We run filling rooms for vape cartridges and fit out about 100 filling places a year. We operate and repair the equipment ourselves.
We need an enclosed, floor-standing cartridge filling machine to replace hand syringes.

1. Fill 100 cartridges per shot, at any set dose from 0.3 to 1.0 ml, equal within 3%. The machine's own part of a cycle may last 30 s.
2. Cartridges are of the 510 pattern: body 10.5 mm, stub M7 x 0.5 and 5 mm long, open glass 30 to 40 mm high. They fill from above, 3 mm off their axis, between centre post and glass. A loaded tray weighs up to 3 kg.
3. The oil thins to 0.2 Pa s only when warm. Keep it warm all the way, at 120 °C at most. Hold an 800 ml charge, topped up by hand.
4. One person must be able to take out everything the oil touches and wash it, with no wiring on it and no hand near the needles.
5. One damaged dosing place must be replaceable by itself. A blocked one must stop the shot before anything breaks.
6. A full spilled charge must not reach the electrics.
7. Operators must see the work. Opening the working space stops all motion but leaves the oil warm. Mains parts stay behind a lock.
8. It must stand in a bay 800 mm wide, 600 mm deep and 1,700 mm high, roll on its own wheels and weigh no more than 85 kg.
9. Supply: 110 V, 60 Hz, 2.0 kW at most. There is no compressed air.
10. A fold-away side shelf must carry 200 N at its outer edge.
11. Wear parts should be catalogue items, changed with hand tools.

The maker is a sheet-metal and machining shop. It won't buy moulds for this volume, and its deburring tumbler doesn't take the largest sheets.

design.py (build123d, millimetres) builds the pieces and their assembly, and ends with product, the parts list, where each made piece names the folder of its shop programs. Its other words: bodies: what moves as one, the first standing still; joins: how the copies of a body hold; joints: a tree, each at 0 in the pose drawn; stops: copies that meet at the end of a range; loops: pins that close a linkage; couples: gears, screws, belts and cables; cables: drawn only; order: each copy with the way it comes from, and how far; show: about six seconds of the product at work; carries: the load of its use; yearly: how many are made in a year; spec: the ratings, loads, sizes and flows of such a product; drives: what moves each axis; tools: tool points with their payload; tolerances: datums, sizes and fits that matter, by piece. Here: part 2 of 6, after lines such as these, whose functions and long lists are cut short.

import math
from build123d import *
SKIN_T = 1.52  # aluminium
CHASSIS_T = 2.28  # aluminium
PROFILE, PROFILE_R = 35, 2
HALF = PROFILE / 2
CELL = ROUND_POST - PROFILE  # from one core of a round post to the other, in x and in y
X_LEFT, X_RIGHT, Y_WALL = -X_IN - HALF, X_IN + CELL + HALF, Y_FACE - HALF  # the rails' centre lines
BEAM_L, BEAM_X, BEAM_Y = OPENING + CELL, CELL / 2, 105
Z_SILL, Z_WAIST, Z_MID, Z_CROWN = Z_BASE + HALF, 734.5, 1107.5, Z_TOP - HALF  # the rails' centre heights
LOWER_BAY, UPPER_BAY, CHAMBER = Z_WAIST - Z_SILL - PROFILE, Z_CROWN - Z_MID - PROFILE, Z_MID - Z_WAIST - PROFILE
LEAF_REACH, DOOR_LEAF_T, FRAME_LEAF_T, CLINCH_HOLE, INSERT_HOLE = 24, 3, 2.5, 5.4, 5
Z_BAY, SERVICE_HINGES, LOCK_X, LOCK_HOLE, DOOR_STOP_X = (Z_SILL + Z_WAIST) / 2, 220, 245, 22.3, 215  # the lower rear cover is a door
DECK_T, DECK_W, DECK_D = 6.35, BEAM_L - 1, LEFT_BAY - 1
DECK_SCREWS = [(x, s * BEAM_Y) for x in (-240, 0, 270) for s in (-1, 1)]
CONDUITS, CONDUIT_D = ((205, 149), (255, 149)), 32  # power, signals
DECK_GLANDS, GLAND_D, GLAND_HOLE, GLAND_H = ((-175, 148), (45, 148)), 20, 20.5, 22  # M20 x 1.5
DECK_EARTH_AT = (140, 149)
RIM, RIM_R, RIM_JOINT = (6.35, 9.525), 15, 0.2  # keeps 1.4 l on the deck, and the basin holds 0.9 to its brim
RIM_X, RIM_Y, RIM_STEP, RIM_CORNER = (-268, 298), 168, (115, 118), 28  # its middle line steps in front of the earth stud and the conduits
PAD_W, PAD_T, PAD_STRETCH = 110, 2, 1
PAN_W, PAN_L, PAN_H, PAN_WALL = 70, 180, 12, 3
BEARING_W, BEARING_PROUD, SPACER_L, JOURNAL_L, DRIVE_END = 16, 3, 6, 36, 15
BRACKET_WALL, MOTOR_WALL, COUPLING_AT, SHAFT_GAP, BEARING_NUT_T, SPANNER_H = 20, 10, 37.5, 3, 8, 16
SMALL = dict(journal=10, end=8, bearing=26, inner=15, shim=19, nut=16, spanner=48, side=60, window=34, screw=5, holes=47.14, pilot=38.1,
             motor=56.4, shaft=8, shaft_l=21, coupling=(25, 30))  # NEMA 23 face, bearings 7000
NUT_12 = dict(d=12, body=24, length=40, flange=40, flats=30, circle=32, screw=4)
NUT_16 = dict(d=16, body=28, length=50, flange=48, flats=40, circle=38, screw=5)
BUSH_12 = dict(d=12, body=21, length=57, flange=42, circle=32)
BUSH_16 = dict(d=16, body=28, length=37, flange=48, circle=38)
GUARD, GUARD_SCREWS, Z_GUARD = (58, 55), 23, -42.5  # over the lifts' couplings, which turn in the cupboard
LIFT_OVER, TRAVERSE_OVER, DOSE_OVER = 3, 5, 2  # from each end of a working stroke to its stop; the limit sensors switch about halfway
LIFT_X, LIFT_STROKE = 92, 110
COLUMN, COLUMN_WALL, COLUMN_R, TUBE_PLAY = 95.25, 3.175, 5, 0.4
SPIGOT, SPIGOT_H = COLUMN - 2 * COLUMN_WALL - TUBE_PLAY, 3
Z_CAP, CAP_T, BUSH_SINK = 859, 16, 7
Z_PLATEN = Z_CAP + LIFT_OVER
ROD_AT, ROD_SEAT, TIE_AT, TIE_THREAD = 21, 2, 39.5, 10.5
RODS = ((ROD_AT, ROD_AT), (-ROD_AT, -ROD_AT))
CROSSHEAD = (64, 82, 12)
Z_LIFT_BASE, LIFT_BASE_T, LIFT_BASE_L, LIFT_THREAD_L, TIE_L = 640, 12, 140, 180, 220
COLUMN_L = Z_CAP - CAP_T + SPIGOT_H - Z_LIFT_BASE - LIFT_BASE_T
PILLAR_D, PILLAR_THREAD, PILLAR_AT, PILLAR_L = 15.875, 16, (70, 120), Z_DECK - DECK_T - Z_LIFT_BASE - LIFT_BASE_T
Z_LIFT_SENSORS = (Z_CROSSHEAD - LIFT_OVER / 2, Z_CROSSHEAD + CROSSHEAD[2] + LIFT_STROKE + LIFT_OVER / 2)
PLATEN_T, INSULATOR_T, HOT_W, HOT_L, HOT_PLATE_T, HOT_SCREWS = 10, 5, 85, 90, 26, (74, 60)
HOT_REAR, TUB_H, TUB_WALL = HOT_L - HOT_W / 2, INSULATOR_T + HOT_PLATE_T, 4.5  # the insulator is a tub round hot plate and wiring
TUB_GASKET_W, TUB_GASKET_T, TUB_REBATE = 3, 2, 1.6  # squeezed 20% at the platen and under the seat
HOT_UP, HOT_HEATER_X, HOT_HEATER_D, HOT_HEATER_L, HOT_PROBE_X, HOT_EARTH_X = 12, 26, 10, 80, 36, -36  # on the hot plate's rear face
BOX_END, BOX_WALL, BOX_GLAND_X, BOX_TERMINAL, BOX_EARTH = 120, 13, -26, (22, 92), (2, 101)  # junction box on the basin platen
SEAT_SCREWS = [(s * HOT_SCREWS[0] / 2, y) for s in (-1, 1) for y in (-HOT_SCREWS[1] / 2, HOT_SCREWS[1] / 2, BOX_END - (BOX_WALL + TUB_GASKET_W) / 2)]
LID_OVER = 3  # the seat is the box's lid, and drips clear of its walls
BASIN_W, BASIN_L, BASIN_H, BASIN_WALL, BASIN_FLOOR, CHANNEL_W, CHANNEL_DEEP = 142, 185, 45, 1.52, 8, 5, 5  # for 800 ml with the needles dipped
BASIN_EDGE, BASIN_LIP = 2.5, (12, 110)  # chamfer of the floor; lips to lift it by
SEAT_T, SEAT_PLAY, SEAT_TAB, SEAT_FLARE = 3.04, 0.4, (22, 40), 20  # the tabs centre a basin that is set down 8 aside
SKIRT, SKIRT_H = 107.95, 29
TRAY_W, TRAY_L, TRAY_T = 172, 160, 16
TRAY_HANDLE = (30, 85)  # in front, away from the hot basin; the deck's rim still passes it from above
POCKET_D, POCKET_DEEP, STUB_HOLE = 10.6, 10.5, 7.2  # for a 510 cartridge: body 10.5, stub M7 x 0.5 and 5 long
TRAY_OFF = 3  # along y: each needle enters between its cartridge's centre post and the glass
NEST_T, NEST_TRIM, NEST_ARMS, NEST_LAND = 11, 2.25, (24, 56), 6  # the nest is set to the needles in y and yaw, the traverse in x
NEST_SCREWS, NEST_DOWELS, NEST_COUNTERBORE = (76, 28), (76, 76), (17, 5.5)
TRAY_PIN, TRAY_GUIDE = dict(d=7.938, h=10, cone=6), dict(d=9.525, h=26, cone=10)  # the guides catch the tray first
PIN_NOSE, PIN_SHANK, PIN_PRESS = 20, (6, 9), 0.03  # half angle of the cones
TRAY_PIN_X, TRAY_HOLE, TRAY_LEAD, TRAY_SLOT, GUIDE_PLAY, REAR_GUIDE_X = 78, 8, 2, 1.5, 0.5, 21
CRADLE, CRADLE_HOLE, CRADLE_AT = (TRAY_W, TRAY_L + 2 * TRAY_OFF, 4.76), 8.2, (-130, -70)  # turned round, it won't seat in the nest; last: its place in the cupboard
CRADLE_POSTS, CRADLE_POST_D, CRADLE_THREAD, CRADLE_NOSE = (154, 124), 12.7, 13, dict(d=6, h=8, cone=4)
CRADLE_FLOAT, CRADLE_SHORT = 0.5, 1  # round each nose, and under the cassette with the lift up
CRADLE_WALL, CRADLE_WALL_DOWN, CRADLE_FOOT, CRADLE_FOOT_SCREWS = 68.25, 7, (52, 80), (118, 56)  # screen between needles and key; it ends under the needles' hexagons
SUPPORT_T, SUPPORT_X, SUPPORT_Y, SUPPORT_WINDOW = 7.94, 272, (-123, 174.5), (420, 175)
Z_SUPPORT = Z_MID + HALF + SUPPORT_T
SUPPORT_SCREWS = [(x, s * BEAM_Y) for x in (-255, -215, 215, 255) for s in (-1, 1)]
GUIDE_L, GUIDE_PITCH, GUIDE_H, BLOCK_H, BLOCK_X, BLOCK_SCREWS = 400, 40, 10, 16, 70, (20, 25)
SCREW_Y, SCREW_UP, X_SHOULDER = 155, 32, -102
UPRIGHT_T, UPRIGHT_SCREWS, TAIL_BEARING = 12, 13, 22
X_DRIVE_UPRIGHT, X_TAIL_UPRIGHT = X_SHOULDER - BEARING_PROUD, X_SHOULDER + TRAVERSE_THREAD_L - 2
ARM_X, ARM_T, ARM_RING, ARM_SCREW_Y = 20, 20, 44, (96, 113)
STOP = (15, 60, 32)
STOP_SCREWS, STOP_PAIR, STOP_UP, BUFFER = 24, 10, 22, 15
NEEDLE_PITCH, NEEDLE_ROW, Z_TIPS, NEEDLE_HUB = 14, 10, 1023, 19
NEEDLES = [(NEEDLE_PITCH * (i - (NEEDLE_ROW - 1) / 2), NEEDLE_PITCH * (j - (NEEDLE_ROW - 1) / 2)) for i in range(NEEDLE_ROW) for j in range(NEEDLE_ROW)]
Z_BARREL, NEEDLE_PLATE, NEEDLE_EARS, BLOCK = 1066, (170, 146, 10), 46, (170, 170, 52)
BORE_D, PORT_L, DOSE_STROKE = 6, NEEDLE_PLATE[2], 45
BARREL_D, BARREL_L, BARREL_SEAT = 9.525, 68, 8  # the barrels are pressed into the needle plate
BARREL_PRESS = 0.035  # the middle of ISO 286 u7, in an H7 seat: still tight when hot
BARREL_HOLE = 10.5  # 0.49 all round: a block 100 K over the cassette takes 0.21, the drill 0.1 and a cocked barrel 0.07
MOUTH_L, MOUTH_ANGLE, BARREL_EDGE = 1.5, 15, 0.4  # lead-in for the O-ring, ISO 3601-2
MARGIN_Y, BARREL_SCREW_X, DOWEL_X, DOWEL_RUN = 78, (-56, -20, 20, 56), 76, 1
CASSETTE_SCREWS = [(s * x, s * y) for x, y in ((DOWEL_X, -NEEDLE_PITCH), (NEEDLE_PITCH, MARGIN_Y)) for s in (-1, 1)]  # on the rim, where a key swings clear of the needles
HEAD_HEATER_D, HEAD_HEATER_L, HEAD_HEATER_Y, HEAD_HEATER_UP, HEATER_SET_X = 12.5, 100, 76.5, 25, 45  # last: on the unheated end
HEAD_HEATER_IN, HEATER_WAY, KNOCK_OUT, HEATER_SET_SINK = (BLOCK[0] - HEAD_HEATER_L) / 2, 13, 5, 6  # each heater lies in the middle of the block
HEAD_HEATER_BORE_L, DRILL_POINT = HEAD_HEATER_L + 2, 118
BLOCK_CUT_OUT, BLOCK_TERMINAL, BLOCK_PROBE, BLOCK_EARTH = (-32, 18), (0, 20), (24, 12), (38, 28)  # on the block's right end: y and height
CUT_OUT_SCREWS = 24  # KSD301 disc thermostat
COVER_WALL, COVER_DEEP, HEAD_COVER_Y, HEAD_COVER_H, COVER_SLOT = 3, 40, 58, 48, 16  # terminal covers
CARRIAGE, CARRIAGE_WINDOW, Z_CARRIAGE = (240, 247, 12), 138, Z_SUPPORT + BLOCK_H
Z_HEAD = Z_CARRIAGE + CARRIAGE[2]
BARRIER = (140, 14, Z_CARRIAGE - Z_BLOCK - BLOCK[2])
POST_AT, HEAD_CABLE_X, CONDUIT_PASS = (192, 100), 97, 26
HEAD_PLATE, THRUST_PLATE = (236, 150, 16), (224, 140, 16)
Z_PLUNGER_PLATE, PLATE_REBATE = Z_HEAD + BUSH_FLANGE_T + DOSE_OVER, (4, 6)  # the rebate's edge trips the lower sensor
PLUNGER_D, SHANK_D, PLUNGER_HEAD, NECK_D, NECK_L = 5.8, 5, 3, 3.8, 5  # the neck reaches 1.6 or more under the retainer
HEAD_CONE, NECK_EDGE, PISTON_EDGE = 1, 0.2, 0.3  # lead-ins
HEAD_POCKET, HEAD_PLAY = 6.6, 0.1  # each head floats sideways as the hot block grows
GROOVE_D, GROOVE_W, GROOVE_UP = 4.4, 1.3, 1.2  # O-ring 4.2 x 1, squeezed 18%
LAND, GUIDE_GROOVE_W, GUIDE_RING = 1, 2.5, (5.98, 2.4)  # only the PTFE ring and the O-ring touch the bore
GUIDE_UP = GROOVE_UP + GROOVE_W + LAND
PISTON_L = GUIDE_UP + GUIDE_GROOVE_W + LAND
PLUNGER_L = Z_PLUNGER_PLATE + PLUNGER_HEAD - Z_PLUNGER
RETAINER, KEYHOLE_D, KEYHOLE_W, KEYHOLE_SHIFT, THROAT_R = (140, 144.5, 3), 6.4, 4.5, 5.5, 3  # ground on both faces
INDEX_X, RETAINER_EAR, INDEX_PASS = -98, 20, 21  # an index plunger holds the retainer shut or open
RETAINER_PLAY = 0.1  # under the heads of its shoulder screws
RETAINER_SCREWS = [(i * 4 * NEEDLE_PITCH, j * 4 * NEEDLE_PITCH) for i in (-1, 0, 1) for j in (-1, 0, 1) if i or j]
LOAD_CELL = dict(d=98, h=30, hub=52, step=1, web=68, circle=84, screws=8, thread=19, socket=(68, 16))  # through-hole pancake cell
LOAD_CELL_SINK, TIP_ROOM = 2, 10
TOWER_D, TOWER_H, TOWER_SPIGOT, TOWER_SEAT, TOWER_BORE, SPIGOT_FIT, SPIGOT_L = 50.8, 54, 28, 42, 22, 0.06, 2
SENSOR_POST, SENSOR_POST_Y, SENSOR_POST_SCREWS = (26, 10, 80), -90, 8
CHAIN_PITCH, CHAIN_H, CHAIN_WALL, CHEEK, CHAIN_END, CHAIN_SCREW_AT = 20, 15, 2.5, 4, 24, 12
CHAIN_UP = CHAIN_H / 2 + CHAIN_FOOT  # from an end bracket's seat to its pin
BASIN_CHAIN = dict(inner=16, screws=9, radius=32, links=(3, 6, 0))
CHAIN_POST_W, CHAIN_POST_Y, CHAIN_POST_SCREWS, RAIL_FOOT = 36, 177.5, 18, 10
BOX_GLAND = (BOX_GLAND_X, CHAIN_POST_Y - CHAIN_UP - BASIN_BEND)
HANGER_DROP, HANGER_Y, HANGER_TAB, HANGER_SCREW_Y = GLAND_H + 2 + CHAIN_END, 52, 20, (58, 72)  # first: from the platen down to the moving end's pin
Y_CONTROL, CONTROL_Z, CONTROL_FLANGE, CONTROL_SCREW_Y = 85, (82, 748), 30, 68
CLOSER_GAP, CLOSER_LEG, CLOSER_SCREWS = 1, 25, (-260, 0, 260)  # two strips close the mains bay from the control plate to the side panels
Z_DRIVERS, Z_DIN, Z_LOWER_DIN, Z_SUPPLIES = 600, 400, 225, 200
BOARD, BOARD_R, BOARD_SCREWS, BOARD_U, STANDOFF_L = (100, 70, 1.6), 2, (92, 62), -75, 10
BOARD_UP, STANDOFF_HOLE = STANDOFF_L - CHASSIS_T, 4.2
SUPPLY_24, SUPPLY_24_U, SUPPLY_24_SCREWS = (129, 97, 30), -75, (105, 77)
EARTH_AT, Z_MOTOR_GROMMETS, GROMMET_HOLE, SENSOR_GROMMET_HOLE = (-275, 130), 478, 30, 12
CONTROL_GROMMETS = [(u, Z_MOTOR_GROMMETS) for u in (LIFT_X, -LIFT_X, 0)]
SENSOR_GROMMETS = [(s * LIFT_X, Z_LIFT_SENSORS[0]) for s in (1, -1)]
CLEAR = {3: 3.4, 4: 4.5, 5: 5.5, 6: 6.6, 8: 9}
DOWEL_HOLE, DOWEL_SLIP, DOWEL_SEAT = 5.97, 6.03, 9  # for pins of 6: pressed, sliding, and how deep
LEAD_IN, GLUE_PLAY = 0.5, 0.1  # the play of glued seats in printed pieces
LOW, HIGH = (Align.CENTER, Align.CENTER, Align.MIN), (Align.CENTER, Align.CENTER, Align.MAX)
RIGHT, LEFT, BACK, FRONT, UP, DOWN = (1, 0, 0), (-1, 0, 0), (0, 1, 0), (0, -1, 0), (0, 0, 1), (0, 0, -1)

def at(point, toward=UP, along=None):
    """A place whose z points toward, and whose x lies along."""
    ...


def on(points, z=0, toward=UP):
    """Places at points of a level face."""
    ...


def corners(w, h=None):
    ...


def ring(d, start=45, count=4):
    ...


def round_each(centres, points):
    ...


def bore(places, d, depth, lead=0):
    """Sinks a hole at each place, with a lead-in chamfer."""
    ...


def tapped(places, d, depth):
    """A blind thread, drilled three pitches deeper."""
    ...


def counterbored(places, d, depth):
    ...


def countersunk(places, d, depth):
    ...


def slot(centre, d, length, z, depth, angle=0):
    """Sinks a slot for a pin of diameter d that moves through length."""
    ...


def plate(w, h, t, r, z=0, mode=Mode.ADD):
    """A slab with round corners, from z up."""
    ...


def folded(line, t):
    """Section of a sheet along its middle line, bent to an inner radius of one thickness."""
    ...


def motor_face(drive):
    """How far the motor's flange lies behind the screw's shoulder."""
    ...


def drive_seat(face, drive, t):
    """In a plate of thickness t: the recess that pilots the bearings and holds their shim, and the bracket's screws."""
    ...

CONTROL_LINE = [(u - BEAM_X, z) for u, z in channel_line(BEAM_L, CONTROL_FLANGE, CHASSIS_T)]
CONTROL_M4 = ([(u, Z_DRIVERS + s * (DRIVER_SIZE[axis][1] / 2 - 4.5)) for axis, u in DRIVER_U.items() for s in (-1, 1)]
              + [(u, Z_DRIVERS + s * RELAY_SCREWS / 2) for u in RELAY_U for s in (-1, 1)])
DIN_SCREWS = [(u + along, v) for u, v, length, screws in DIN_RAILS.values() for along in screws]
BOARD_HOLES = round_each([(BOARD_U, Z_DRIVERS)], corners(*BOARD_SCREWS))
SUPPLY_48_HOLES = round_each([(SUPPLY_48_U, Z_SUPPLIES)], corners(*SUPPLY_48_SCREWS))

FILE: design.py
SUPPLY_24_HOLES = round_each([(SUPPLY_24_U, Z_SUPPLIES)], corners(*SUPPLY_24_SCREWS))


def control_plate_screws():
    return [at((s * BEAM_L / 2 - BEAM_X, z, CONTROL_SCREW_Y - Y_CONTROL), (-s, 0, 0)) for s in (-1, 1) for z in (Z_SILL, Z_WAIST)]


def closer_screws():
    return [at((s * BEAM_L / 2 - BEAM_X, Z_BAY + z, CONTROL_SCREW_Y - Y_CONTROL), (-s, 0, 0)) for s in (-1, 1) for z in CLOSER_SCREWS]


def make_control_plate():
    """Folded 0 to 0.5 under the rails' distance; the screws draw its flanges out."""
    with BuildPart() as chassis:
        extrude(Plane.XZ.offset(-CONTROL_Z[1]) * folded(CONTROL_LINE, CHASSIS_T), amount=CONTROL_Z[1] - CONTROL_Z[0], dir=FRONT)
        bore(on(CONTROL_M4 + DIN_SCREWS), CLINCH_HOLE, CHASSIS_T)
        bore(on(BOARD_HOLES), STANDOFF_HOLE, CHASSIS_T)
        bore(on(SUPPLY_48_HOLES + [EARTH_AT]), CLEAR[4], CHASSIS_T)
        bore(on(SUPPLY_24_HOLES), CLEAR[3], CHASSIS_T)
        bore(on(CONTROL_GROMMETS), GROMMET_HOLE, CHASSIS_T)
        bore(on(SENSOR_GROMMETS), SENSOR_GROMMET_HOLE, CHASSIS_T)
        bore([p * Pos(0, 0, CHASSIS_T) for p in control_plate_screws() + closer_screws()], CLEAR[4], CHASSIS_T)
    return chassis.part


CLOSER_H = LOWER_BAY - 2 * (SKIN_T + CLOSER_GAP)
CLOSER_LINE = [(SKIN_T / 2, CLOSER_LEG), (SKIN_T / 2, SKIN_T / 2), (PROFILE - SKIN_T - CLOSER_GAP, SKIN_T / 2)]
CLOSER_NUTS = [at((SKIN_T, CONTROL_SCREW_Y - Y_CONTROL + CONTROL_FLANGE, z), RIGHT) for z in CLOSER_SCREWS]


def make_closing_strip():
    """Lies on a flange of the control plate at x = 0 and reaches the side panel: no finger passes from the cupboard to the mains."""
    with BuildPart() as strip:
        extrude(folded(CLOSER_LINE, SKIN_T), amount=CLOSER_H / 2, both=True)
        bore(CLOSER_NUTS, CLINCH_HOLE, SKIN_T)
    return strip.part


def make_interface_board():
    with BuildPart() as board:
        plate(*BOARD, BOARD_R)
        bore(on(corners(*BOARD_SCREWS), BOARD[2]), 3.2, BOARD[2])
    return board.part


# ---------------------------------------------------------------- deck and lifts

LIFTS = ((-LIFT_X, 0), (LIFT_X, 0))


def make_deck():
    """The floor of the wet chamber. Its edge, its screws and the pads are bedded in silicone sealant, which is left out"""
    with BuildPart() as deck:
        with BuildSketch() as outline:
            with Locations((BEAM_X, 0)):
                Rectangle(DECK_W, DECK_D)
            chamfer(outline.vertices().group_by(Axis.X)[-1], CELL)
            with Locations(*LIFTS):
                RectangleRounded(COLUMN + 1, COLUMN + 1, COLUMN_R, mode=Mode.SUBTRACT)
        extrude(amount=-DECK_T)
        countersunk(on(DECK_SCREWS + round_each(LIFTS, corners(*PILLAR_AT))), 6, DECK_T)
        bore(on(CONDUITS), CONDUIT_D + 0.5, DECK_T)
        bore(on(DECK_GLANDS), GLAND_HOLE, DECK_T)
        bore(on([DECK_EARTH_AT]), CLEAR[4], DECK_T)
    return deck.part


RIM_LINE = [(RIM_JOINT / 2, -RIM_Y), (RIM_X[1] - RIM_CORNER, -RIM_Y), (RIM_X[1], RIM_CORNER - RIM_Y), (RIM_X[1], RIM_STEP[1]), RIM_STEP,
            (RIM_STEP[0], RIM_Y), (RIM_X[0], RIM_Y), (RIM_X[0], -RIM_Y), (-RIM_JOINT / 2, -RIM_Y)]


def make_deck_rim():
    """Glued on the deck all round, and across its joint: no spill reaches the electrics."""
    with BuildPart() as rim:
        with BuildSketch():
            with BuildLine():
                FilletPolyline(*RIM_LINE, radius=RIM_R)
            trace(line_width=RIM[0])
        extrude(amount=RIM[1], dir=UP)
    return rim.part


def make_deck_pad():
    with BuildPart() as pad:
        plate(PAD_W, PAD_W, PAD_T, 10)
        plate(COLUMN - PAD_STRETCH, COLUMN - PAD_STRETCH, PAD_T, COLUMN_R - PAD_STRETCH / 2, mode=Mode.SUBTRACT)
    return pad.part


def make_drip_pan():
    with BuildPart() as tray:
        plate(PAN_W, PAN_L, PAN_H, 10)
        plate(PAN_W - 2 * PAN_WALL, PAN_L - 2 * PAN_WALL, PAN_H, 10 - PAN_WALL, PAN_WALL, Mode.SUBTRACT)
    return tray.part


def motor_bracket(drive):
    """Holds the bearings at the top and the motor below; z = 0 is the screw's shoulder."""
    side, foot = drive["side"], -motor_face(drive)
    top, bottom = at((0, 0, -BEARING_PROUD)), at((0, 0, foot), DOWN)
    with BuildPart() as bracket:
        plate(side, side, -foot - BEARING_PROUD, 4, foot)
        with BuildSketch(Plane.XZ):
            with Locations((0, -BRACKET_WALL)):
                RectangleRounded(drive["window"], -foot - BRACKET_WALL - MOTOR_WALL, 8.5, align=(Align.CENTER, Align.MAX))
                RectangleRounded(drive["spanner"], SPANNER_H, 5, align=(Align.CENTER, Align.MAX))  # a spanner swings 50 degrees on the bearing nut
        extrude(amount=side / 2, both=True, mode=Mode.SUBTRACT)
        bore([top], drive["bearing"], BEARING_W - BEARING_PROUD, LEAD_IN)
        bore([top], drive["bearing"] - 4, BRACKET_WALL)
        bore([bottom], drive["pilot"] + 0.1, 2.5, LEAD_IN)
        bore([bottom], drive["coupling"][0] + 3, MOTOR_WALL + 5)
        for face in (top, bottom):
            tapped([face * p for p in on(corners(drive["holes"]))], drive["screw"], 2.5 * drive["screw"])
    return bracket.part


def bearing_spacer(drive):
    with BuildPart() as spacer:
        Cylinder(drive["inner"] / 2, SPACER_L, align=LOW)
        chamfer(spacer.edges().filter_by(GeomType.CIRCLE), 0.3)
        bore([at((0, 0, SPACER_L))], drive["journal"] + 0.1, SPACER_L)
    return spacer.part


GUARDS = [at((0, s * SMALL["side"] / 2, Z_GUARD), (0, s, 0)) for s in (-1, 1)]
GUARD_HOLES = [place * Pos(s * GUARD_SCREWS, 0) for place in GUARDS for s in (-1, 1)]


def make_motor_bracket():
    with BuildPart() as bracket:
        add(motor_bracket(SMALL))
        tapped(GUARD_HOLES, 4, 8)
    return bracket.part


def make_coupling_guard():
    with BuildPart() as guard:
        plate(*GUARD, SKIN_T, 3)
        bore(on([(-GUARD_SCREWS, 0), (GUARD_SCREWS, 0)], SKIN_T), CLEAR[4], SKIN_T)
    return guard.part


def make_bearing_spacer():
    return bearing_spacer(SMALL)


def make_column():
    with BuildPart() as column:
        plate(COLUMN, COLUMN, COLUMN_L, COLUMN_R)
        plate(COLUMN - 2 * COLUMN_WALL, COLUMN - 2 * COLUMN_WALL, COLUMN_L, COLUMN_R - COLUMN_WALL, mode=Mode.SUBTRACT)
        bore([at((0, COLUMN / 2, z - Z_LIFT_BASE - LIFT_BASE_T), BACK) for z in Z_LIFT_SENSORS], 8, COLUMN_WALL)
    return column.part


LIFT_BUSH_SCREWS = round_each(RODS, ring(BUSH_12["circle"], 0))


def make_column_cap():
    with BuildPart() as cap:
        plate(COLUMN, COLUMN, CAP_T - SPIGOT_H, COLUMN_R, SPIGOT_H - CAP_T)
        plate(SPIGOT, SPIGOT, SPIGOT_H, 3, -CAP_T)
        bore(on(RODS), BUSH_12["flange"] + 0.5, BUSH_SINK)
        bore(on(RODS, -BUSH_SINK), BUSH_12["body"], CAP_T, LEAD_IN)
        bore(on(LIFT_BUSH_SCREWS, -BUSH_SINK), 4, CAP_T)
        tapped(on(corners(2 * TIE_AT), -CAP_T, DOWN), 5, TIE_THREAD)
    return cap.part


def make_lift_base():
    with BuildPart() as base:
        plate(COLUMN, LIFT_BASE_L, LIFT_BASE_T, 8)
        plate(SPIGOT, SPIGOT, SPIGOT_H, 3, LIFT_BASE_T)
        drive_seat(at((0, 0, 0), DOWN), SMALL, LIFT_BASE_T + SPIGOT_H)
        bore(on(corners(2 * TIE_AT), 0, DOWN), CLEAR[5], LIFT_BASE_T + SPIGOT_H)
        bore(on(corners(*PILLAR_AT), 0, DOWN), CLEAR[6], LIFT_BASE_T)
    return base.part


def make_crosshead():
    t = CROSSHEAD[2]
    with BuildPart() as head:
        plate(*CROSSHEAD, 6)
        bore([at((0, 0, 0), DOWN)], NUT_12["body"], t, LEAD_IN)
        bore(on(ring(NUT_12["circle"], 0), t), 4, t)
        bore(on(RODS, t), BUSH_12["d"], ROD_SEAT, 0.3)
        bore(on(RODS, t), CLEAR[6], t)
    return head.part


def make_pillar():
    with BuildPart() as pillar:
        Cylinder(PILLAR_D / 2, PILLAR_L, align=LOW)
        chamfer(pillar.edges().filter_by(GeomType.CIRCLE), LEAD_IN)
        tapped([at((0, 0, PILLAR_L)), at((0, 0, 0), DOWN)], 6, PILLAR_THREAD)
    return pillar.part


def rod_seats():
    bore(on(RODS, 0, DOWN), BUSH_12["d"], ROD_SEAT, 0.3)
    countersunk(on(RODS, PLATEN_T), 6, PLATEN_T)


def hanger_screws():
    return [at((-COLUMN / 2, y, PLATEN_T / 2), LEFT) for y in HANGER_SCREW_Y]


def box_outline(inset=0):
    """Of the basin platen and all that stands on it."""
    with BuildSketch() as outline:
        with Locations((0, inset - COLUMN / 2)):
            RectangleRounded(COLUMN - 2 * inset, COLUMN / 2 + BOX_END - 2 * inset, COLUMN_R - inset, align=(Align.CENTER, Align.MIN))
    return outline.sketch


def make_basin_platen():
    """Its rear part is the floor of the junction box, with an earth lug of its own."""
    with BuildPart() as platen:
        extrude(box_outline(), amount=PLATEN_T)
        rod_seats()
        bore(on(SEAT_SCREWS + [BOX_EARTH], PLATEN_T), 4, PLATEN_T)
        bore(on([BOX_TERMINAL], PLATEN_T), 3, PLATEN_T)
        bore(on([BOX_GLAND], PLATEN_T), GLAND_HOLE, PLATEN_T)
        tapped(hanger_screws(), 4, 10)
    return platen.part


def make_insulator():
    """A tub without a seam: the hot plate stands on its floor, and the wiring lies in the window behind it."""
    room = COLUMN - 2 * TUB_WALL
    with BuildPart() as tub:
        extrude(box_outline(TUB_GASKET_W), amount=TUB_H)
        extrude(Plane.XY.offset(TUB_REBATE) * box_outline(), amount=TUB_H - 2 * TUB_REBATE)
        for front, floor in ((-room / 2, INSULATOR_T), (HOT_REAR, 0)):
            with BuildSketch(Plane.XY.offset(floor)):
                with Locations((0, front)):
                    RectangleRounded(room, BOX_END - BOX_WALL - front, COLUMN_R, align=(Align.CENTER, Align.MIN))
            extrude(amount=TUB_H, mode=Mode.SUBTRACT)
        bore(on(SEAT_SCREWS, TUB_H), CLEAR[4], TUB_H)
    return tub.part


def make_box_gasket():
    with BuildPart() as gasket:
        extrude(box_outline(), amount=TUB_GASKET_T)
        extrude(box_outline(TUB_GASKET_W), amount=TUB_GASKET_T, mode=Mode.SUBTRACT)
    return gasket.part


def hot_plate_rear(*xs):
    return [at((x, HOT_REAR, HOT_UP), BACK) for x in xs]


def hot_plate_sides():
    return [at((s * HOT_W / 2, 0, HOT_UP), (s, 0, 0)) for s in (-1, 1)]


def cut_out_screws(place):
    return [place * Pos(s * CUT_OUT_SCREWS / 2, 0) for s in (-1, 1)]


def make_hot_plate():
    with BuildPart() as hot:
        with BuildSketch() as outline:
            with Locations((0, HOT_REAR)):
                Rectangle(HOT_W, HOT_L, align=(Align.CENTER, Align.MAX))
            fillet(outline.vertices().group_by(Axis.Y)[-1], 1.5)
            fillet(outline.vertices().group_by(Axis.Y)[0], COLUMN_R)
        extrude(amount=HOT_PLATE_T)
        bore(on(corners(*HOT_SCREWS), HOT_PLATE_T), CLEAR[4], HOT_PLATE_T)
        bore(hot_plate_rear(-HOT_HEATER_X, HOT_HEATER_X), HOT_HEATER_D, HOT_HEATER_L + 4, LEAD_IN)
        bore(hot_plate_sides(), 4, HOT_W / 2 - HOT_HEATER_X)
        tapped(hot_plate_rear(HOT_PROBE_X), 5, 10)
        tapped(hot_plate_rear(HOT_EARTH_X), 4, 10)
        tapped(cut_out_screws(*hot_plate_rear(0)), 3, 7)
    return hot.part


def seat_line(across):
    """Middle of the seat's sheet, from tab to tab."""
    flare = math.radians(SEAT_FLARE)
    corner = across / 2 + SEAT_PLAY - BASIN_EDGE * math.tan(flare) + SEAT_T / 2 * math.tan(math.pi / 4 - flare / 2)
    side = [(corner, SEAT_T / 2), (corner + SEAT_TAB[0] * math.sin(flare), SEAT_T / 2 + SEAT_TAB[0] * math.cos(flare))]
    return [(-x, z) for x, z in side[::-1]] + side


SEAT_FLAT = [2 * seat_line(across)[2][0] - 3 * SEAT_T * math.tan(math.radians(45 - SEAT_FLARE / 2)) for across in (BASIN_W, BASIN_L)]


LID = (COLUMN + 2 * LID_OVER, BOX_END + LID_OVER)
REAR_TABS = (LID[0] / 2 + SEAT_T, SEAT_FLAT[0] / 2)  # from, to; on both sides of the lid


def make_basin_seat():
    """Spreads the heat under the basin, leads it home between flared tabs, and reaches back as the lid of the junction box."""
    middle, tabs = [(0, SEAT_T / 2)], seat_line(BASIN_L)
    with BuildPart() as seat:
        with BuildSketch() as outline:
            Rectangle(*SEAT_FLAT)
            Rectangle(*LID, align=(Align.CENTER, Align.MIN))
            rows = outline.vertices().group_by(Axis.Y)
            fillet(rows[0] + rows[-1], 5)
        extrude(amount=SEAT_T)
        extrude(Plane.XZ * folded(seat_line(BASIN_W), SEAT_T), amount=SEAT_TAB[1] / 2, both=True)
        extrude(Plane.YZ * folded(tabs[:2] + middle, SEAT_T), amount=SEAT_TAB[1] / 2, both=True)
        for s in (-1, 1):
            extrude(Plane.YZ.offset(s * REAR_TABS[0]) * folded(middle + tabs[2:], SEAT_T), amount=REAR_TABS[1] - REAR_TABS[0], dir=(s, 0, 0))
        countersunk(on(SEAT_SCREWS, SEAT_T), 4, SEAT_T)
    return seat.part


def make_basin():
    """The basin's floor, on which its two walls are welded."""
    with BuildPart() as basin:
        plate(BASIN_W, BASIN_L, BASIN_FLOOR, 2 * BASIN_WALL)
        chamfer(basin.edges().group_by(Axis.Z)[0], BASIN_EDGE)
        with BuildSketch(Plane.XY.offset(BASIN_FLOOR)):  # a channel under each row of needles, and one that joins them
            with GridLocations(NEEDLE_PITCH, 0, NEEDLE_ROW, 1):
                SlotCenterToCenter((NEEDLE_ROW - 1) * NEEDLE_PITCH + 4, CHANNEL_W, rotation=90)
            Rectangle((NEEDLE_ROW - 1) * NEEDLE_PITCH, CHANNEL_W)
        extrude(amount=-CHANNEL_DEEP, mode=Mode.SUBTRACT)
    return basin.part


WALL_X, WALL_Y, WALL_H = (BASIN_W - BASIN_WALL) / 2, (BASIN_L - BASIN_WALL) / 2, BASIN_H - BASIN_FLOOR - 2 * BASIN_WALL
WALL_LINE = [(0, -WALL_Y), (WALL_X, -WALL_Y), (WALL_X, WALL_Y), (0, WALL_Y)]
LIP_LINE = [(WALL_X, 0), (WALL_X, WALL_H + 1.5 * BASIN_WALL), (BASIN_W / 2 + BASIN_LIP[0], WALL_H + 1.5 * BASIN_WALL)]


def make_basin_wall():
    with BuildPart() as wall:
        extrude(folded(WALL_LINE, BASIN_WALL), amount=WALL_H, dir=UP)
        extrude(Plane.XZ * folded(LIP_LINE, BASIN_WALL), amount=BASIN_LIP[1] / 2, both=True)
    return wall.part


def skirt_screws():
    return [at((0, s * SKIRT / 2, PLATEN_T / 2), (0, s, 0)) for s in (-1, 1)]


def make_tray_platen():
    inside = SKIRT - 2 * COLUMN_WALL - TUBE_PLAY
    with BuildPart() as platen:
        plate(inside, inside, PLATEN_T, 3)
        rod_seats()
        bore(on(corners(*NEST_DOWELS), PLATEN_T), DOWEL_HOLE, DOWEL_SEAT - 2, 0.3)
        bore(on(corners(*NEST_SCREWS), PLATEN_T), 4, PLATEN_T)
        tapped([p * Pos(0, 0, (inside - SKIRT) / 2) for p in skirt_screws()], 4, 10)
    return platen.part


def make_skirt():
    """Its upper edge is level with the platen's top."""
    with BuildPart() as skirt:
        plate(SKIRT, SKIRT, SKIRT_H, COLUMN_R, PLATEN_T - SKIRT_H)
        plate(SKIRT - 2 * COLUMN_WALL, SKIRT - 2 * COLUMN_WALL, SKIRT_H, COLUMN_R - COLUMN_WALL, PLATEN_T - SKIRT_H, Mode.SUBTRACT)
        bore(skirt_screws(), CLEAR[4], COLUMN_WALL)
    return skirt.part


GUIDE_X, GUIDE_Y = ((side + TRAY_GUIDE["d"]) / 2 + GUIDE_PLAY for side in (TRAY_W, TRAY_L))
NEST_PINS = [(s * TRAY_PIN_X, TRAY_OFF) for s in (-1, 1)]
NEST_GUIDES = [(s * x, TRAY_OFF + y) for x, y in ((GUIDE_X, 0), (REAR_GUIDE_X, GUIDE_Y)) for s in (-1, 1)]


def jack_screws():
    """Mouths of the nest's four set screws, which bear on the platen's dowels from the front and from behind."""
    return [at((x, math.copysign(SKIRT / 2, y), NEST_T / 2), (0, y, 0)) for x, y in corners(*NEST_DOWELS)]


def make_tray_nest():
    """Carries the tray's pins and guides. It is jacked under the needles, then clamped; the jack screws keep the setting."""
    with BuildPart() as nest:
        with BuildSketch() as outline:
            Rectangle(SKIRT, SKIRT)
            with Locations((0, TRAY_OFF)):
                Rectangle(2 * (GUIDE_X + NEST_LAND), NEST_ARMS[0])
                Rectangle(NEST_ARMS[1], GUIDE_Y + NEST_LAND, align=(Align.CENTER, Align.MIN))
            fillet(outline.vertices(), 7)
        extrude(amount=NEST_T)
        bore(on(NEST_PINS + NEST_GUIDES, NEST_T), PIN_SHANK[0], NEST_T, 0.3)
        bore(on(corners(*NEST_DOWELS), NEST_T), 6 + 2 * NEST_TRIM, NEST_T)
        bore(on(corners(*NEST_SCREWS), NEST_T), 4 + 2 * NEST_TRIM, NEST_T)
        bore(on(corners(*NEST_SCREWS), NEST_T), *NEST_COUNTERBORE)
        bore(jack_screws(), 4, (SKIRT - NEST_DOWELS[1]) / 2)
    return nest.part


def tip_of(pin):
    """Diameter of a coned pin's tip."""
    return pin["d"] - 2 * pin["cone"] * math.tan(math.radians(PIN_NOSE))


def cone_pin(pin):
    """Its shoulder lies on z = 0."""
    with BuildPart() as post:
        Cylinder((PIN_SHANK[0] + PIN_PRESS) / 2, PIN_SHANK[1], align=HIGH)
        chamfer(post.edges().sort_by(Axis.Z)[0], LEAD_IN)
        Cylinder(pin["d"] / 2, pin["h"] - pin["cone"], align=LOW)
        with Locations((0, 0, pin["h"])):
            Cone(pin["d"] / 2, tip_of(pin) / 2, pin["cone"], align=HIGH)
    return post.part


def make_tray_pin():
    return cone_pin(TRAY_PIN)


def make_tray_guide():
    return cone_pin(TRAY_GUIDE)


def make_cartridge_tray():
    """The pins show through its hole and its slot, both countersunk from below."""
    with BuildPart() as tray:
        with BuildSketch() as outline:
            Rectangle(TRAY_W, TRAY_L)
            Rectangle(TRAY_HANDLE[0], TRAY_L / 2 + TRAY_HANDLE[1], align=(Align.CENTER, Align.MAX))
            fillet(outline.vertices(), 4)
        extrude(amount=TRAY_T)
        slot((TRAY_PIN_X, 0), TRAY_HOLE, TRAY_SLOT, TRAY_T, TRAY_T)
        chamfer(tray.faces().sort_by(Axis.Z)[0].inner_wires()[0].edges(), TRAY_LEAD)
        bore(on([(-TRAY_PIN_X, 0)], 0, DOWN), TRAY_HOLE, TRAY_T, TRAY_LEAD)
        bore(on(NEEDLES, TRAY_T), POCKET_D, POCKET_DEEP, LEAD_IN)
        bore(on(NEEDLES, TRAY_T), STUB_HOLE, TRAY_T)
    return tray.part


CRADLE_POST_L = Z_BARREL - CRADLE_SHORT - LIFT_STROKE - Z_PLATEN - PLATEN_T - NEST_T - CRADLE[2]


def make_cradle_plate():
    """Sits on the nest's pins in the tray's place, and shields the needles."""
    with BuildPart() as base:
        plate(*CRADLE, 4)
        bore(on(NEST_PINS[:1], CRADLE[2]), CRADLE_HOLE, CRADLE[2])
        slot(NEST_PINS[1], CRADLE_HOLE, TRAY_SLOT, CRADLE[2], CRADLE[2])
        countersunk(on(corners(*CRADLE_POSTS), 0, DOWN), 4, CRADLE[2])
        bore(on(corners(*CRADLE_FOOT_SCREWS), CRADLE[2]), 4, CRADLE[2])
    return base.part


def make_cradle_post():
    """The needle plate rests on its shoulder, and floats round its nose."""
    nose = CRADLE_NOSE
    with BuildPart() as post:
        Cylinder(CRADLE_POST_D / 2, CRADLE_POST_L, align=LOW)
        chamfer(post.edges().sort_by(Axis.Z)[0], LEAD_IN)
        Cylinder(nose["d"] / 2, CRADLE_POST_L + nose["h"] - nose["cone"], align=LOW)
        with Locations((0, 0, CRADLE_POST_L + nose["h"])):
            Cone(nose["d"] / 2, tip_of(nose) / 2, nose["cone"], align=HIGH)
        tapped([at((0, 0, 0), DOWN)], 4, CRADLE_THREAD)
    return post.part


CRADLE_WALL_H = CRADLE_POST_L - CRADLE_WALL_DOWN
CRADLE_WALL_LINE = [(0.25, -CRADLE_WALL), (CRADLE_WALL, -CRADLE_WALL), (CRADLE_WALL, CRADLE_WALL), (0.25, CRADLE_WALL)]
CRADLE_FOOT_LINE = [(CRADLE_FOOT[0], SKIN_T / 2), (CRADLE_WALL, SKIN_T / 2), (CRADLE_WALL, CRADLE_WALL_H)]


def make_cradle_screen():
    """Half of the screen round the needles; the key for the cassette's screws turns outside it."""
    with BuildPart() as half:
        extrude(Plane.XY.offset(2 * SKIN_T) * folded(CRADLE_WALL_LINE, SKIN_T), amount=CRADLE_WALL_H - 2 * SKIN_T, dir=UP)
        extrude(Plane.XZ * folded(CRADLE_FOOT_LINE, SKIN_T), amount=CRADLE_FOOT[1] / 2, both=True)
        bore(on(corners(*CRADLE_FOOT_SCREWS)[2:], SKIN_T), CLEAR[4], SKIN_T)
    return half.part


HANGER_TAB_Y = BOX_GLAND[1] - CHAIN_UP
HANGER_LINE = [(-(COLUMN + CHASSIS_T) / 2, HANGER_Y), (-(COLUMN + CHASSIS_T) / 2, HANGER_TAB_Y - CHASSIS_T / 2), (BOX_GLAND_X + BASIN_CHAIN["inner"] / 2 + CHEEK, HANGER_TAB_Y - CHASSIS_T / 2)]
HANGER_FOOT = CHAIN_SCREW_AT - HANGER_DROP - HANGER_TAB / 2
HANGER_HOLES = [at((BOX_GLAND_X + s * BASIN_CHAIN["screws"] / 2, HANGER_TAB_Y - CHASSIS_T, CHAIN_SCREW_AT - HANGER_DROP), FRONT) for s in (-1, 1)]


def make_chain_hanger():
    """Hangs on the basin platen's side; its tab holds the chain's moving end under the gland."""
    with BuildPart() as hanger:
        extrude(Plane.XY.offset(HANGER_FOOT) * folded(HANGER_LINE, CHASSIS_T), amount=HANGER_TAB, dir=UP)
        with Locations((-COLUMN / 2, HANGER_Y, HANGER_FOOT)):
            Box(CHASSIS_T, HANGER_TAB_Y - 2 * CHASSIS_T - HANGER_Y, PLATEN_T - HANGER_FOOT, align=(Align.MAX, Align.MIN, Align.MIN))
        bore([p * Pos(0, 0, CHASSIS_T) for p in hanger_screws()], CLEAR[4], CHASSIS_T)
        bore(HANGER_HOLES, CLEAR[3], CHASSIS_T)
    return hanger.part


Z_BASIN_CHAIN = Z_PLATEN - HANGER_DROP + BASIN_CHAIN["links"][0] * CHAIN_PITCH  # the fixed end's pin
CHAIN_POST_LINE = [(Y_WALL + RAIL_FOOT, Z_WAIST + HALF + CHASSIS_T / 2), (CHAIN_POST_Y + CHASSIS_T / 2, Z_WAIST + HALF + CHASSIS_T / 2), (CHAIN_POST_Y + CHASSIS_T / 2, Z_BASIN_CHAIN + CHAIN_END)]
CHAIN_POST_FEET = on([(s * CHAIN_POST_SCREWS / 2, Y_WALL) for s in (-1, 1)], Z_WAIST + HALF + CHASSIS_T)
CHAIN_POST_HOLES = [at((s * BASIN_CHAIN["screws"] / 2, CHAIN_POST_Y + CHASSIS_T, Z_BASIN_CHAIN + CHAIN_SCREW_AT), BACK) for s in (-1, 1)]


def make_chain_post():
    """Stands on the rear rail, and holds the fixed end of the basin's chain."""
    with BuildPart() as post:
        extrude(Plane.YZ * folded(CHAIN_POST_LINE, CHASSIS_T), amount=CHAIN_POST_W / 2, both=True)
        bore(CHAIN_POST_FEET, CLEAR[4], CHASSIS_T)
        bore(CHAIN_POST_HOLES, CLEAR[3], CHASSIS_T)
    return post.part


# ---------------------------------------------------------------- traverse

GUIDE_SCREWS = [(GUIDE_PITCH * (k + 0.5) - GUIDE_L / 2, s * BEAM_Y) for s in (-1, 1) for k in range(GUIDE_L // GUIDE_PITCH)]

UPRIGHT_HOLES = [(x + UPRIGHT_T / 2, SCREW_Y + s * UPRIGHT_SCREWS) for x in (X_DRIVE_UPRIGHT, X_TAIL_UPRIGHT) for s in (-1, 1)]
X_STOP = LIFT_X + TRAVERSE_OVER + CARRIAGE[0] / 2 + BUFFER + STOP[0] / 2
STOP_HOLES = [(i * X_STOP, j * STOP_SCREWS) for i in (-1, 1) for j in (-1, 1)]


def make_head_support():
    with BuildPart() as support:
        with BuildSketch():
            with Locations((0, sum(SUPPORT_Y) / 2)):
                RectangleRounded(2 * SUPPORT_X, SUPPORT_Y[1] - SUPPORT_Y[0], 5)
            RectangleRounded(*SUPPORT_WINDOW, 3, mode=Mode.SUBTRACT)
            with Locations(CONDUITS[1]):  # the outer conduit stands in a notch
                Rectangle(CONDUIT_D, CONDUIT_D + 0.5, align=(Align.MIN, Align.CENTER), mode=Mode.SUBTRACT)
        extrude(amount=-SUPPORT_T)
        bore(on(SUPPORT_SCREWS), CLEAR[6], SUPPORT_T)
        bore(on(GUIDE_SCREWS), 3, SUPPORT_T)
        bore(on(UPRIGHT_HOLES), CLEAR[5], SUPPORT_T)
        bore(on(STOP_HOLES), 5, SUPPORT_T)
        bore(on(CONDUITS), CONDUIT_D + 0.5, SUPPORT_T)
    return support.part


def upright(w, above):
    """Stands across the screw, which runs along z; its foot lies at y = -SCREW_UP."""
    with BuildPart() as stand:
        with BuildSketch() as outline:
            with Locations((0, -SCREW_UP)):
                Rectangle(w, SCREW_UP + above, align=(Align.CENTER, Align.MIN))
            fillet(outline.vertices().group_by(Axis.Y)[-1], 4)
        extrude(amount=UPRIGHT_T)
        tapped([at((s * UPRIGHT_SCREWS, -SCREW_UP, UPRIGHT_T / 2), FRONT) for s in (-1, 1)], 5, 13.5)
    return stand.part


def make_drive_upright():
    with BuildPart() as stand:
        add(upright(SMALL["side"], SMALL["side"] / 2))
        drive_seat(at((0, 0, 0), DOWN), SMALL, UPRIGHT_T)
    return stand.part


def make_tail_upright():
    with BuildPart() as stand:
        add(upright(40, 18))
        bore([at((0, 0, UPRIGHT_T))], TAIL_BEARING, UPRIGHT_T, LEAD_IN)  # bearing 608, free to float
    return stand.part


ARM_FOOT = Z_HEAD - Z_SUPPORT - SCREW_UP


def make_nut_arm():
    """The screw runs along z; the arm reaches along -x and lies on the carriage."""
    reach = SCREW_Y - ARM_SCREW_Y[0] + 8
    with BuildPart() as arm:
        with BuildSketch() as outline:
            Rectangle(ARM_RING, ARM_RING)
            with Locations((0, ARM_FOOT)):
                Rectangle(reach, ARM_RING / 2 - ARM_FOOT, align=(Align.MAX, Align.MIN))
            fillet(outline.vertices().sort_by_distance((-ARM_RING / 2, ARM_FOOT, 0))[1:], 4)
            fillet(outline.vertices().sort_by_distance((-ARM_RING / 2, ARM_FOOT, 0))[0], 7)
        extrude(amount=ARM_T)
        bore([at((0, 0, ARM_T))], NUT_12["body"], ARM_T, LEAD_IN)
        bore(on(ring(NUT_12["circle"]), ARM_T), 4, ARM_T)
        counterbored([at((y - SCREW_Y, ARM_RING / 2, ARM_T / 2), BACK) for y in ARM_SCREW_Y], 5, ARM_RING)
    return arm.part


def make_stop_block():
    """Faces -x with its buffer and its sensor."""
    with BuildPart() as block:
        plate(*STOP, 2)
        counterbored(on([(0, -STOP_SCREWS), (0, STOP_SCREWS)], STOP[2]), 5, STOP[2])
        bore([at((-STOP[0] / 2, -STOP_PAIR, STOP_UP), LEFT)], 4, STOP[0])
        bore([at((-STOP[0] / 2, STOP_PAIR, STOP_UP), LEFT)], 8, STOP[0])
    return block.part


# ---------------------------------------------------------------- dosing head

# All that the oil wets is one cassette of 4.8 kg: needle plate, barrels, plungers and needles. Block, heaters and wiring stay. No hand holds it up:
#   Out: with the plungers down, set the cradle in the tray nest, run the head over it and the tray lift up. Undo the four screws on the rim
#     and slide the retainer open by its knob; the cassette settles on the cradle. Run the lift down and the head away, and carry both out.
#   In: leave the plungers 3 high and run the plunger plate up. The lift feeds the barrels into the block; do up the screws,
#     run the plate down to its lower sensor, which seats every head in its pocket, and shut the retainer.

POSTS = corners(*POST_AT)
BLOCKS = corners(2 * BLOCK_X, 2 * BEAM_Y)
BARREL_SCREWS = [(x, s * MARGIN_Y) for x in BARREL_SCREW_X for s in (-1, 1)]
BARREL_DOWELS = [(-DOWEL_X, 0), (DOWEL_X, 0), (0, MARGIN_Y)]
SENSOR_POST_HOLES = [(s * SENSOR_POST_SCREWS, SENSOR_POST_Y) for s in (-1, 1)]


def dowel_slots(t):
    """All point at the middle of the needles, which so stays in place as the hot block grows."""
    for x, y in BARREL_DOWELS:
        slot((x, y), DOWEL_SLIP, DOWEL_RUN, t, t, 90 if y else 0)


def make_carriage():
    t = CARRIAGE[2]
    with BuildPart() as carriage:
        with BuildSketch() as outline:
            Rectangle(*CARRIAGE[:2])
            chamfer(outline.vertices(), 28)
            RectangleRounded(CARRIAGE_WINDOW, CARRIAGE_WINDOW, 7, mode=Mode.SUBTRACT)
        extrude(amount=t)
        counterbored(on(round_each(BLOCKS, corners(*BLOCK_SCREWS)), t), 3, t)
        counterbored(on(BARREL_SCREWS, t), 5, t)
        dowel_slots(t)
        slot((INDEX_X, -KEYHOLE_SHIFT / 2), INDEX_PASS, KEYHOLE_SHIFT, t, t, 90)
        bore(on(POSTS, t), BUSH_16["d"], ROD_SEAT, 0.3)
        bore(on(POSTS, t), CLEAR[8], t)
        bore(on([(ARM_X + ARM_T / 2, y) for y in ARM_SCREW_Y], t), 5, t)
        bore(on(SENSOR_POST_HOLES, t), CLEAR[4], t)
        bore(on([(HEAD_CABLE_X, 0)], t), GLAND_HOLE, t, LEAD_IN)
    return carriage.part


def block_end(*spots):
    """Places on the right end of the barrel block: y and height."""
    return [at((BLOCK[0] / 2, y, z), RIGHT) for y, z in spots]


HEAD_HEATERS = ((-HEAD_HEATER_Y, HEAD_HEATER_UP), (HEAD_HEATER_Y, HEAD_HEATER_UP))


def heater_set_screws():
    """In the block's underside, beside the needle plate."""
    return on([(HEATER_SET_X, y) for y, z in HEAD_HEATERS], 0, DOWN)


def make_barrel_block():
    """Heats the barrels; no oil touches it. A worn heater is pushed out from the left with a rod."""
    h = BLOCK[2]
    with BuildPart() as block:
        plate(*BLOCK, 1.5)
        bore(on(NEEDLES, 0, DOWN), BARREL_HOLE, h, LEAD_IN)
        tapped(on(BARREL_SCREWS, h), 5, 15)
        tapped(on(CASSETTE_SCREWS, 0, DOWN), 5, 13)
        bore(on(BARREL_DOWELS, h) + on(BARREL_DOWELS, 0, DOWN), DOWEL_HOLE, DOWEL_SEAT, 0.3)
        bore(block_end(*HEAD_HEATERS), HEATER_WAY, HEAD_HEATER_IN, LEAD_IN)
        bore(block_end(*HEAD_HEATERS), HEAD_HEATER_D, HEAD_HEATER_IN + HEAD_HEATER_BORE_L)
        bore(block_end(*HEAD_HEATERS), KNOCK_OUT, BLOCK[0])
        with Locations(*block_end(*HEAD_HEATERS)), Locations((0, 0, -HEAD_HEATER_IN - HEAD_HEATER_BORE_L)):
            Cone(0, HEAD_HEATER_D / 2, HEAD_HEATER_D / 2 / math.tan(math.radians(DRILL_POINT / 2)), align=HIGH, mode=Mode.SUBTRACT)
        bore(heater_set_screws(), CLEAR[4], HEATER_SET_SINK)
        bore(heater_set_screws(), 4, HEAD_HEATER_UP)
        tapped(block_end(BLOCK_PROBE), 5, 10)
        tapped(block_end(BLOCK_EARTH, (-HEAD_COVER_Y, HEAD_COVER_H / 2), (HEAD_COVER_Y, HEAD_COVER_H / 2)), 4, 12)
        tapped(block_end(BLOCK_TERMINAL) + cut_out_screws(*block_end(BLOCK_CUT_OUT)), 3, 7)
    return block.part


def make_needle_plate():
    """Its screws lie sunk, for the basin's rim rises close under it."""
    t = NEEDLE_PLATE[2]
    with BuildPart() as base:
        with BuildSketch() as outline:
            Rectangle(*NEEDLE_PLATE[:2])
            Rectangle(NEEDLE_EARS, BLOCK[1])
            roots = outline.vertices().sort_by_distance((0, 0, 0))[:4]
            fillet([v for v in outline.vertices() if v not in roots], 4)
            fillet(outline.vertices().sort_by_distance((0, 0, 0))[:4], 7)
        extrude(amount=t)
        bore(on(NEEDLES, t), BARREL_SEAT, t, 0.3)
        counterbored(on(CASSETTE_SCREWS, 0, DOWN), 5, t)
        bore(on(corners(*CRADLE_POSTS), 0, DOWN), CRADLE_NOSE["d"] + 2 * CRADLE_FLOAT, t, LEAD_IN)
        dowel_slots(t)
    return base.part


MOUTH_D = BORE_D + 2 * MOUTH_L * math.tan(math.radians(MOUTH_ANGLE))


def make_barrel():
    """One syringe: a honed bore over the needle's M5 port. A scored one is pressed out and replaced singly."""
    with BuildPart() as barrel:
        Cylinder((BARREL_SEAT + BARREL_PRESS) / 2, PORT_L, align=LOW)
        with Locations((0, 0, PORT_L)):
            Cylinder(BARREL_D / 2, BARREL_L - PORT_L, align=LOW)
        rims = barrel.edges().filter_by(GeomType.CIRCLE).sort_by(Axis.Z)
        chamfer([rims[0], rims[-1]], BARREL_EDGE)
        bore([at((0, 0, BARREL_L))], BORE_D, BARREL_L - PORT_L)
        bore([at((0, 0, 0), DOWN)], 5, PORT_L)
        with Locations((0, 0, BARREL_L)):
            Cone(BORE_D / 2, MOUTH_D / 2, MOUTH_L, align=HIGH, mode=Mode.SUBTRACT)
    return barrel.part


def make_heat_barrier():
    with BuildPart() as barrier:
        plate(*BARRIER, 3)
        bore(on([(x, 0) for x in BARREL_SCREW_X], BARRIER[2]), CLEAR[5], BARRIER[2])
        bore(on([(0, 0)], BARRIER[2]), CLEAR[6], BARRIER[2])  # the rear one passes a dowel
    return barrier.part


def heater_box():
    """Open on z = 0, with a post under each screw."""
    screws = ((-HEAD_COVER_Y, 0), (HEAD_COVER_Y, 0))
    with BuildPart() as box:
        plate(BLOCK[1], HEAD_COVER_H, COVER_DEEP, 4)
        with BuildSketch():
            RectangleRounded(BLOCK[1] - 2 * COVER_WALL, HEAD_COVER_H - 2 * COVER_WALL, 5)
            with Locations(*screws):
                Circle(5, mode=Mode.SUBTRACT)
        extrude(amount=COVER_DEEP - COVER_WALL, mode=Mode.SUBTRACT)
        bore(on(screws, COVER_DEEP), CLEAR[4], COVER_DEEP)
    return box.part


def make_heater_cover():
    """A lid over the block's wiring; the slot under the conduit lets it come off past the cables."""
    with BuildPart() as cover:
        add(heater_box())
        with BuildSketch(Plane.XZ.offset(-HEAD_COVER_H / 2)):
            SlotCenterToCenter(2 * (HEAD_CABLE_X - BLOCK[0] / 2), COVER_SLOT, rotation=90)
        extrude(amount=COVER_WALL, mode=Mode.SUBTRACT)
    return cover.part


def make_plunger():
    """A short piston with a seal and a guide ring, on a shank that never touches the barrel."""
    r, shank, neck, head = PLUNGER_D / 2, SHANK_D / 2, NECK_D / 2, PLUNGER_L - PLUNGER_HEAD
    with BuildPart() as plunger:
        with BuildSketch(Plane.XZ):
            Polygon((0, 0), (r - PISTON_EDGE, 0), (r, PISTON_EDGE), (r, PISTON_L), (shank, PISTON_L),
                    (shank, head - NECK_L - NECK_EDGE), (shank - NECK_EDGE, head - NECK_L), (neck, head - NECK_L),
                    (neck, head), (r - NECK_EDGE, head), (r, head + NECK_EDGE), (r, PLUNGER_L - HEAD_CONE), (r - HEAD_CONE, PLUNGER_L), (0, PLUNGER_L), align=None)
            for z, w in ((GROOVE_UP, GROOVE_W), (GUIDE_UP, GUIDE_GROOVE_W)):
                with Locations((GROOVE_D / 2, z)):
                    Rectangle(r, w, align=Align.MIN, mode=Mode.SUBTRACT)
        revolve(axis=Axis.Z)
    return plunger.part


def make_retainer():
    """Slides on shoulder screws under the plunger plate: shut as drawn, and toward -y it frees all hundred heads."""
    with BuildSketch() as keyhole:
        with Locations((0, KEYHOLE_SHIFT / 2)):
            SlotCenterToCenter(KEYHOLE_SHIFT, KEYHOLE_W, rotation=90)
        with Locations((0, KEYHOLE_SHIFT)):
            Circle(KEYHOLE_D / 2)
        fillet([v for v in keyhole.vertices() if 0 < v.Y < KEYHOLE_SHIFT - 1], THROAT_R)  # leads each neck in
    with BuildPart() as retainer:
        with BuildSketch() as outline:
            with Locations((0, KEYHOLE_SHIFT / 2)):
                Rectangle(*RETAINER[:2])
            Rectangle(RETAINER_EAR / 2 - INDEX_X, RETAINER_EAR, align=(Align.MAX, Align.CENTER))
            fillet(outline.vertices(), 4)
            with Locations(*NEEDLES):
                add(keyhole.sketch, mode=Mode.SUBTRACT)
            with Locations(*round_each(RETAINER_SCREWS, [(0, KEYHOLE_SHIFT / 2)])):
                SlotCenterToCenter(KEYHOLE_SHIFT, SHOULDER_SCREW_D + 0.25, rotation=90, mode=Mode.SUBTRACT)
        extrude(amount=RETAINER[2])
        bore(on([(INDEX_X, 0)], RETAINER[2]), 8, RETAINER[2])
    return retainer.part


HEAD_BUSH_SCREWS = round_each(POSTS, ring(BUSH_16["circle"]))
LOAD_CELL_SCREWS = ring(LOAD_CELL["circle"], 0, LOAD_CELL["screws"])


def make_plunger_plate():
    t = HEAD_PLATE[2]
    with BuildPart() as yoke:
        plate(*HEAD_PLATE, 12)
        with Locations((0, -HEAD_PLATE[1] / 2, 0)):
            Box(HEAD_PLATE[0], *PLATE_REBATE, align=(Align.CENTER, Align.MIN, Align.MIN), mode=Mode.SUBTRACT)
        bore(on(NEEDLES, 0, DOWN), HEAD_POCKET, PLUNGER_HEAD + HEAD_PLAY)
        bore(on(POSTS, 0, DOWN), BUSH_16["body"], t, LEAD_IN)
        bore(on(HEAD_BUSH_SCREWS, t), 4, t)
        bore(on(RETAINER_SCREWS, 0, DOWN), SHOULDER_SCREW_D + 0.1, SHOULDER_SCREW_L - RETAINER[2] - RETAINER_PLAY)
        bore(on(RETAINER_SCREWS, t), 3, t)
        bore(on([(INDEX_X, 0), (INDEX_X, -KEYHOLE_SHIFT)], 0, DOWN), 4.1, 6)
        bore([at((0, 0, t))], LOAD_CELL["d"], LOAD_CELL_SINK, LEAD_IN)
        bore(on(LOAD_CELL_SCREWS, t), 5, t)
        bore([at((0, 0, t))], NUT_16["d"] + 4, TIP_ROOM)
        bore(on([(HEAD_CABLE_X, 0)], t), CONDUIT_PASS, t, LEAD_IN)
    return yoke.part


def make_nut_tower():
    """A sleeve between the ball nut and the load cell's hub; the nut's screws pass through it."""
    with BuildPart() as tower:
        Cylinder(TOWER_D / 2, TOWER_H, align=LOW)
        Cylinder((TOWER_SPIGOT - SPIGOT_FIT) / 2, SPIGOT_L, align=HIGH)
        bore([at((0, 0, TOWER_H))], NUT_16["body"], TOWER_SEAT, LEAD_IN)
        bore([at((0, 0, TOWER_H))], TOWER_BORE, TOWER_H + SPIGOT_L)
        bore(on(ring(NUT_16["circle"]), TOWER_H), CLEAR[5], TOWER_H)
    return tower.part
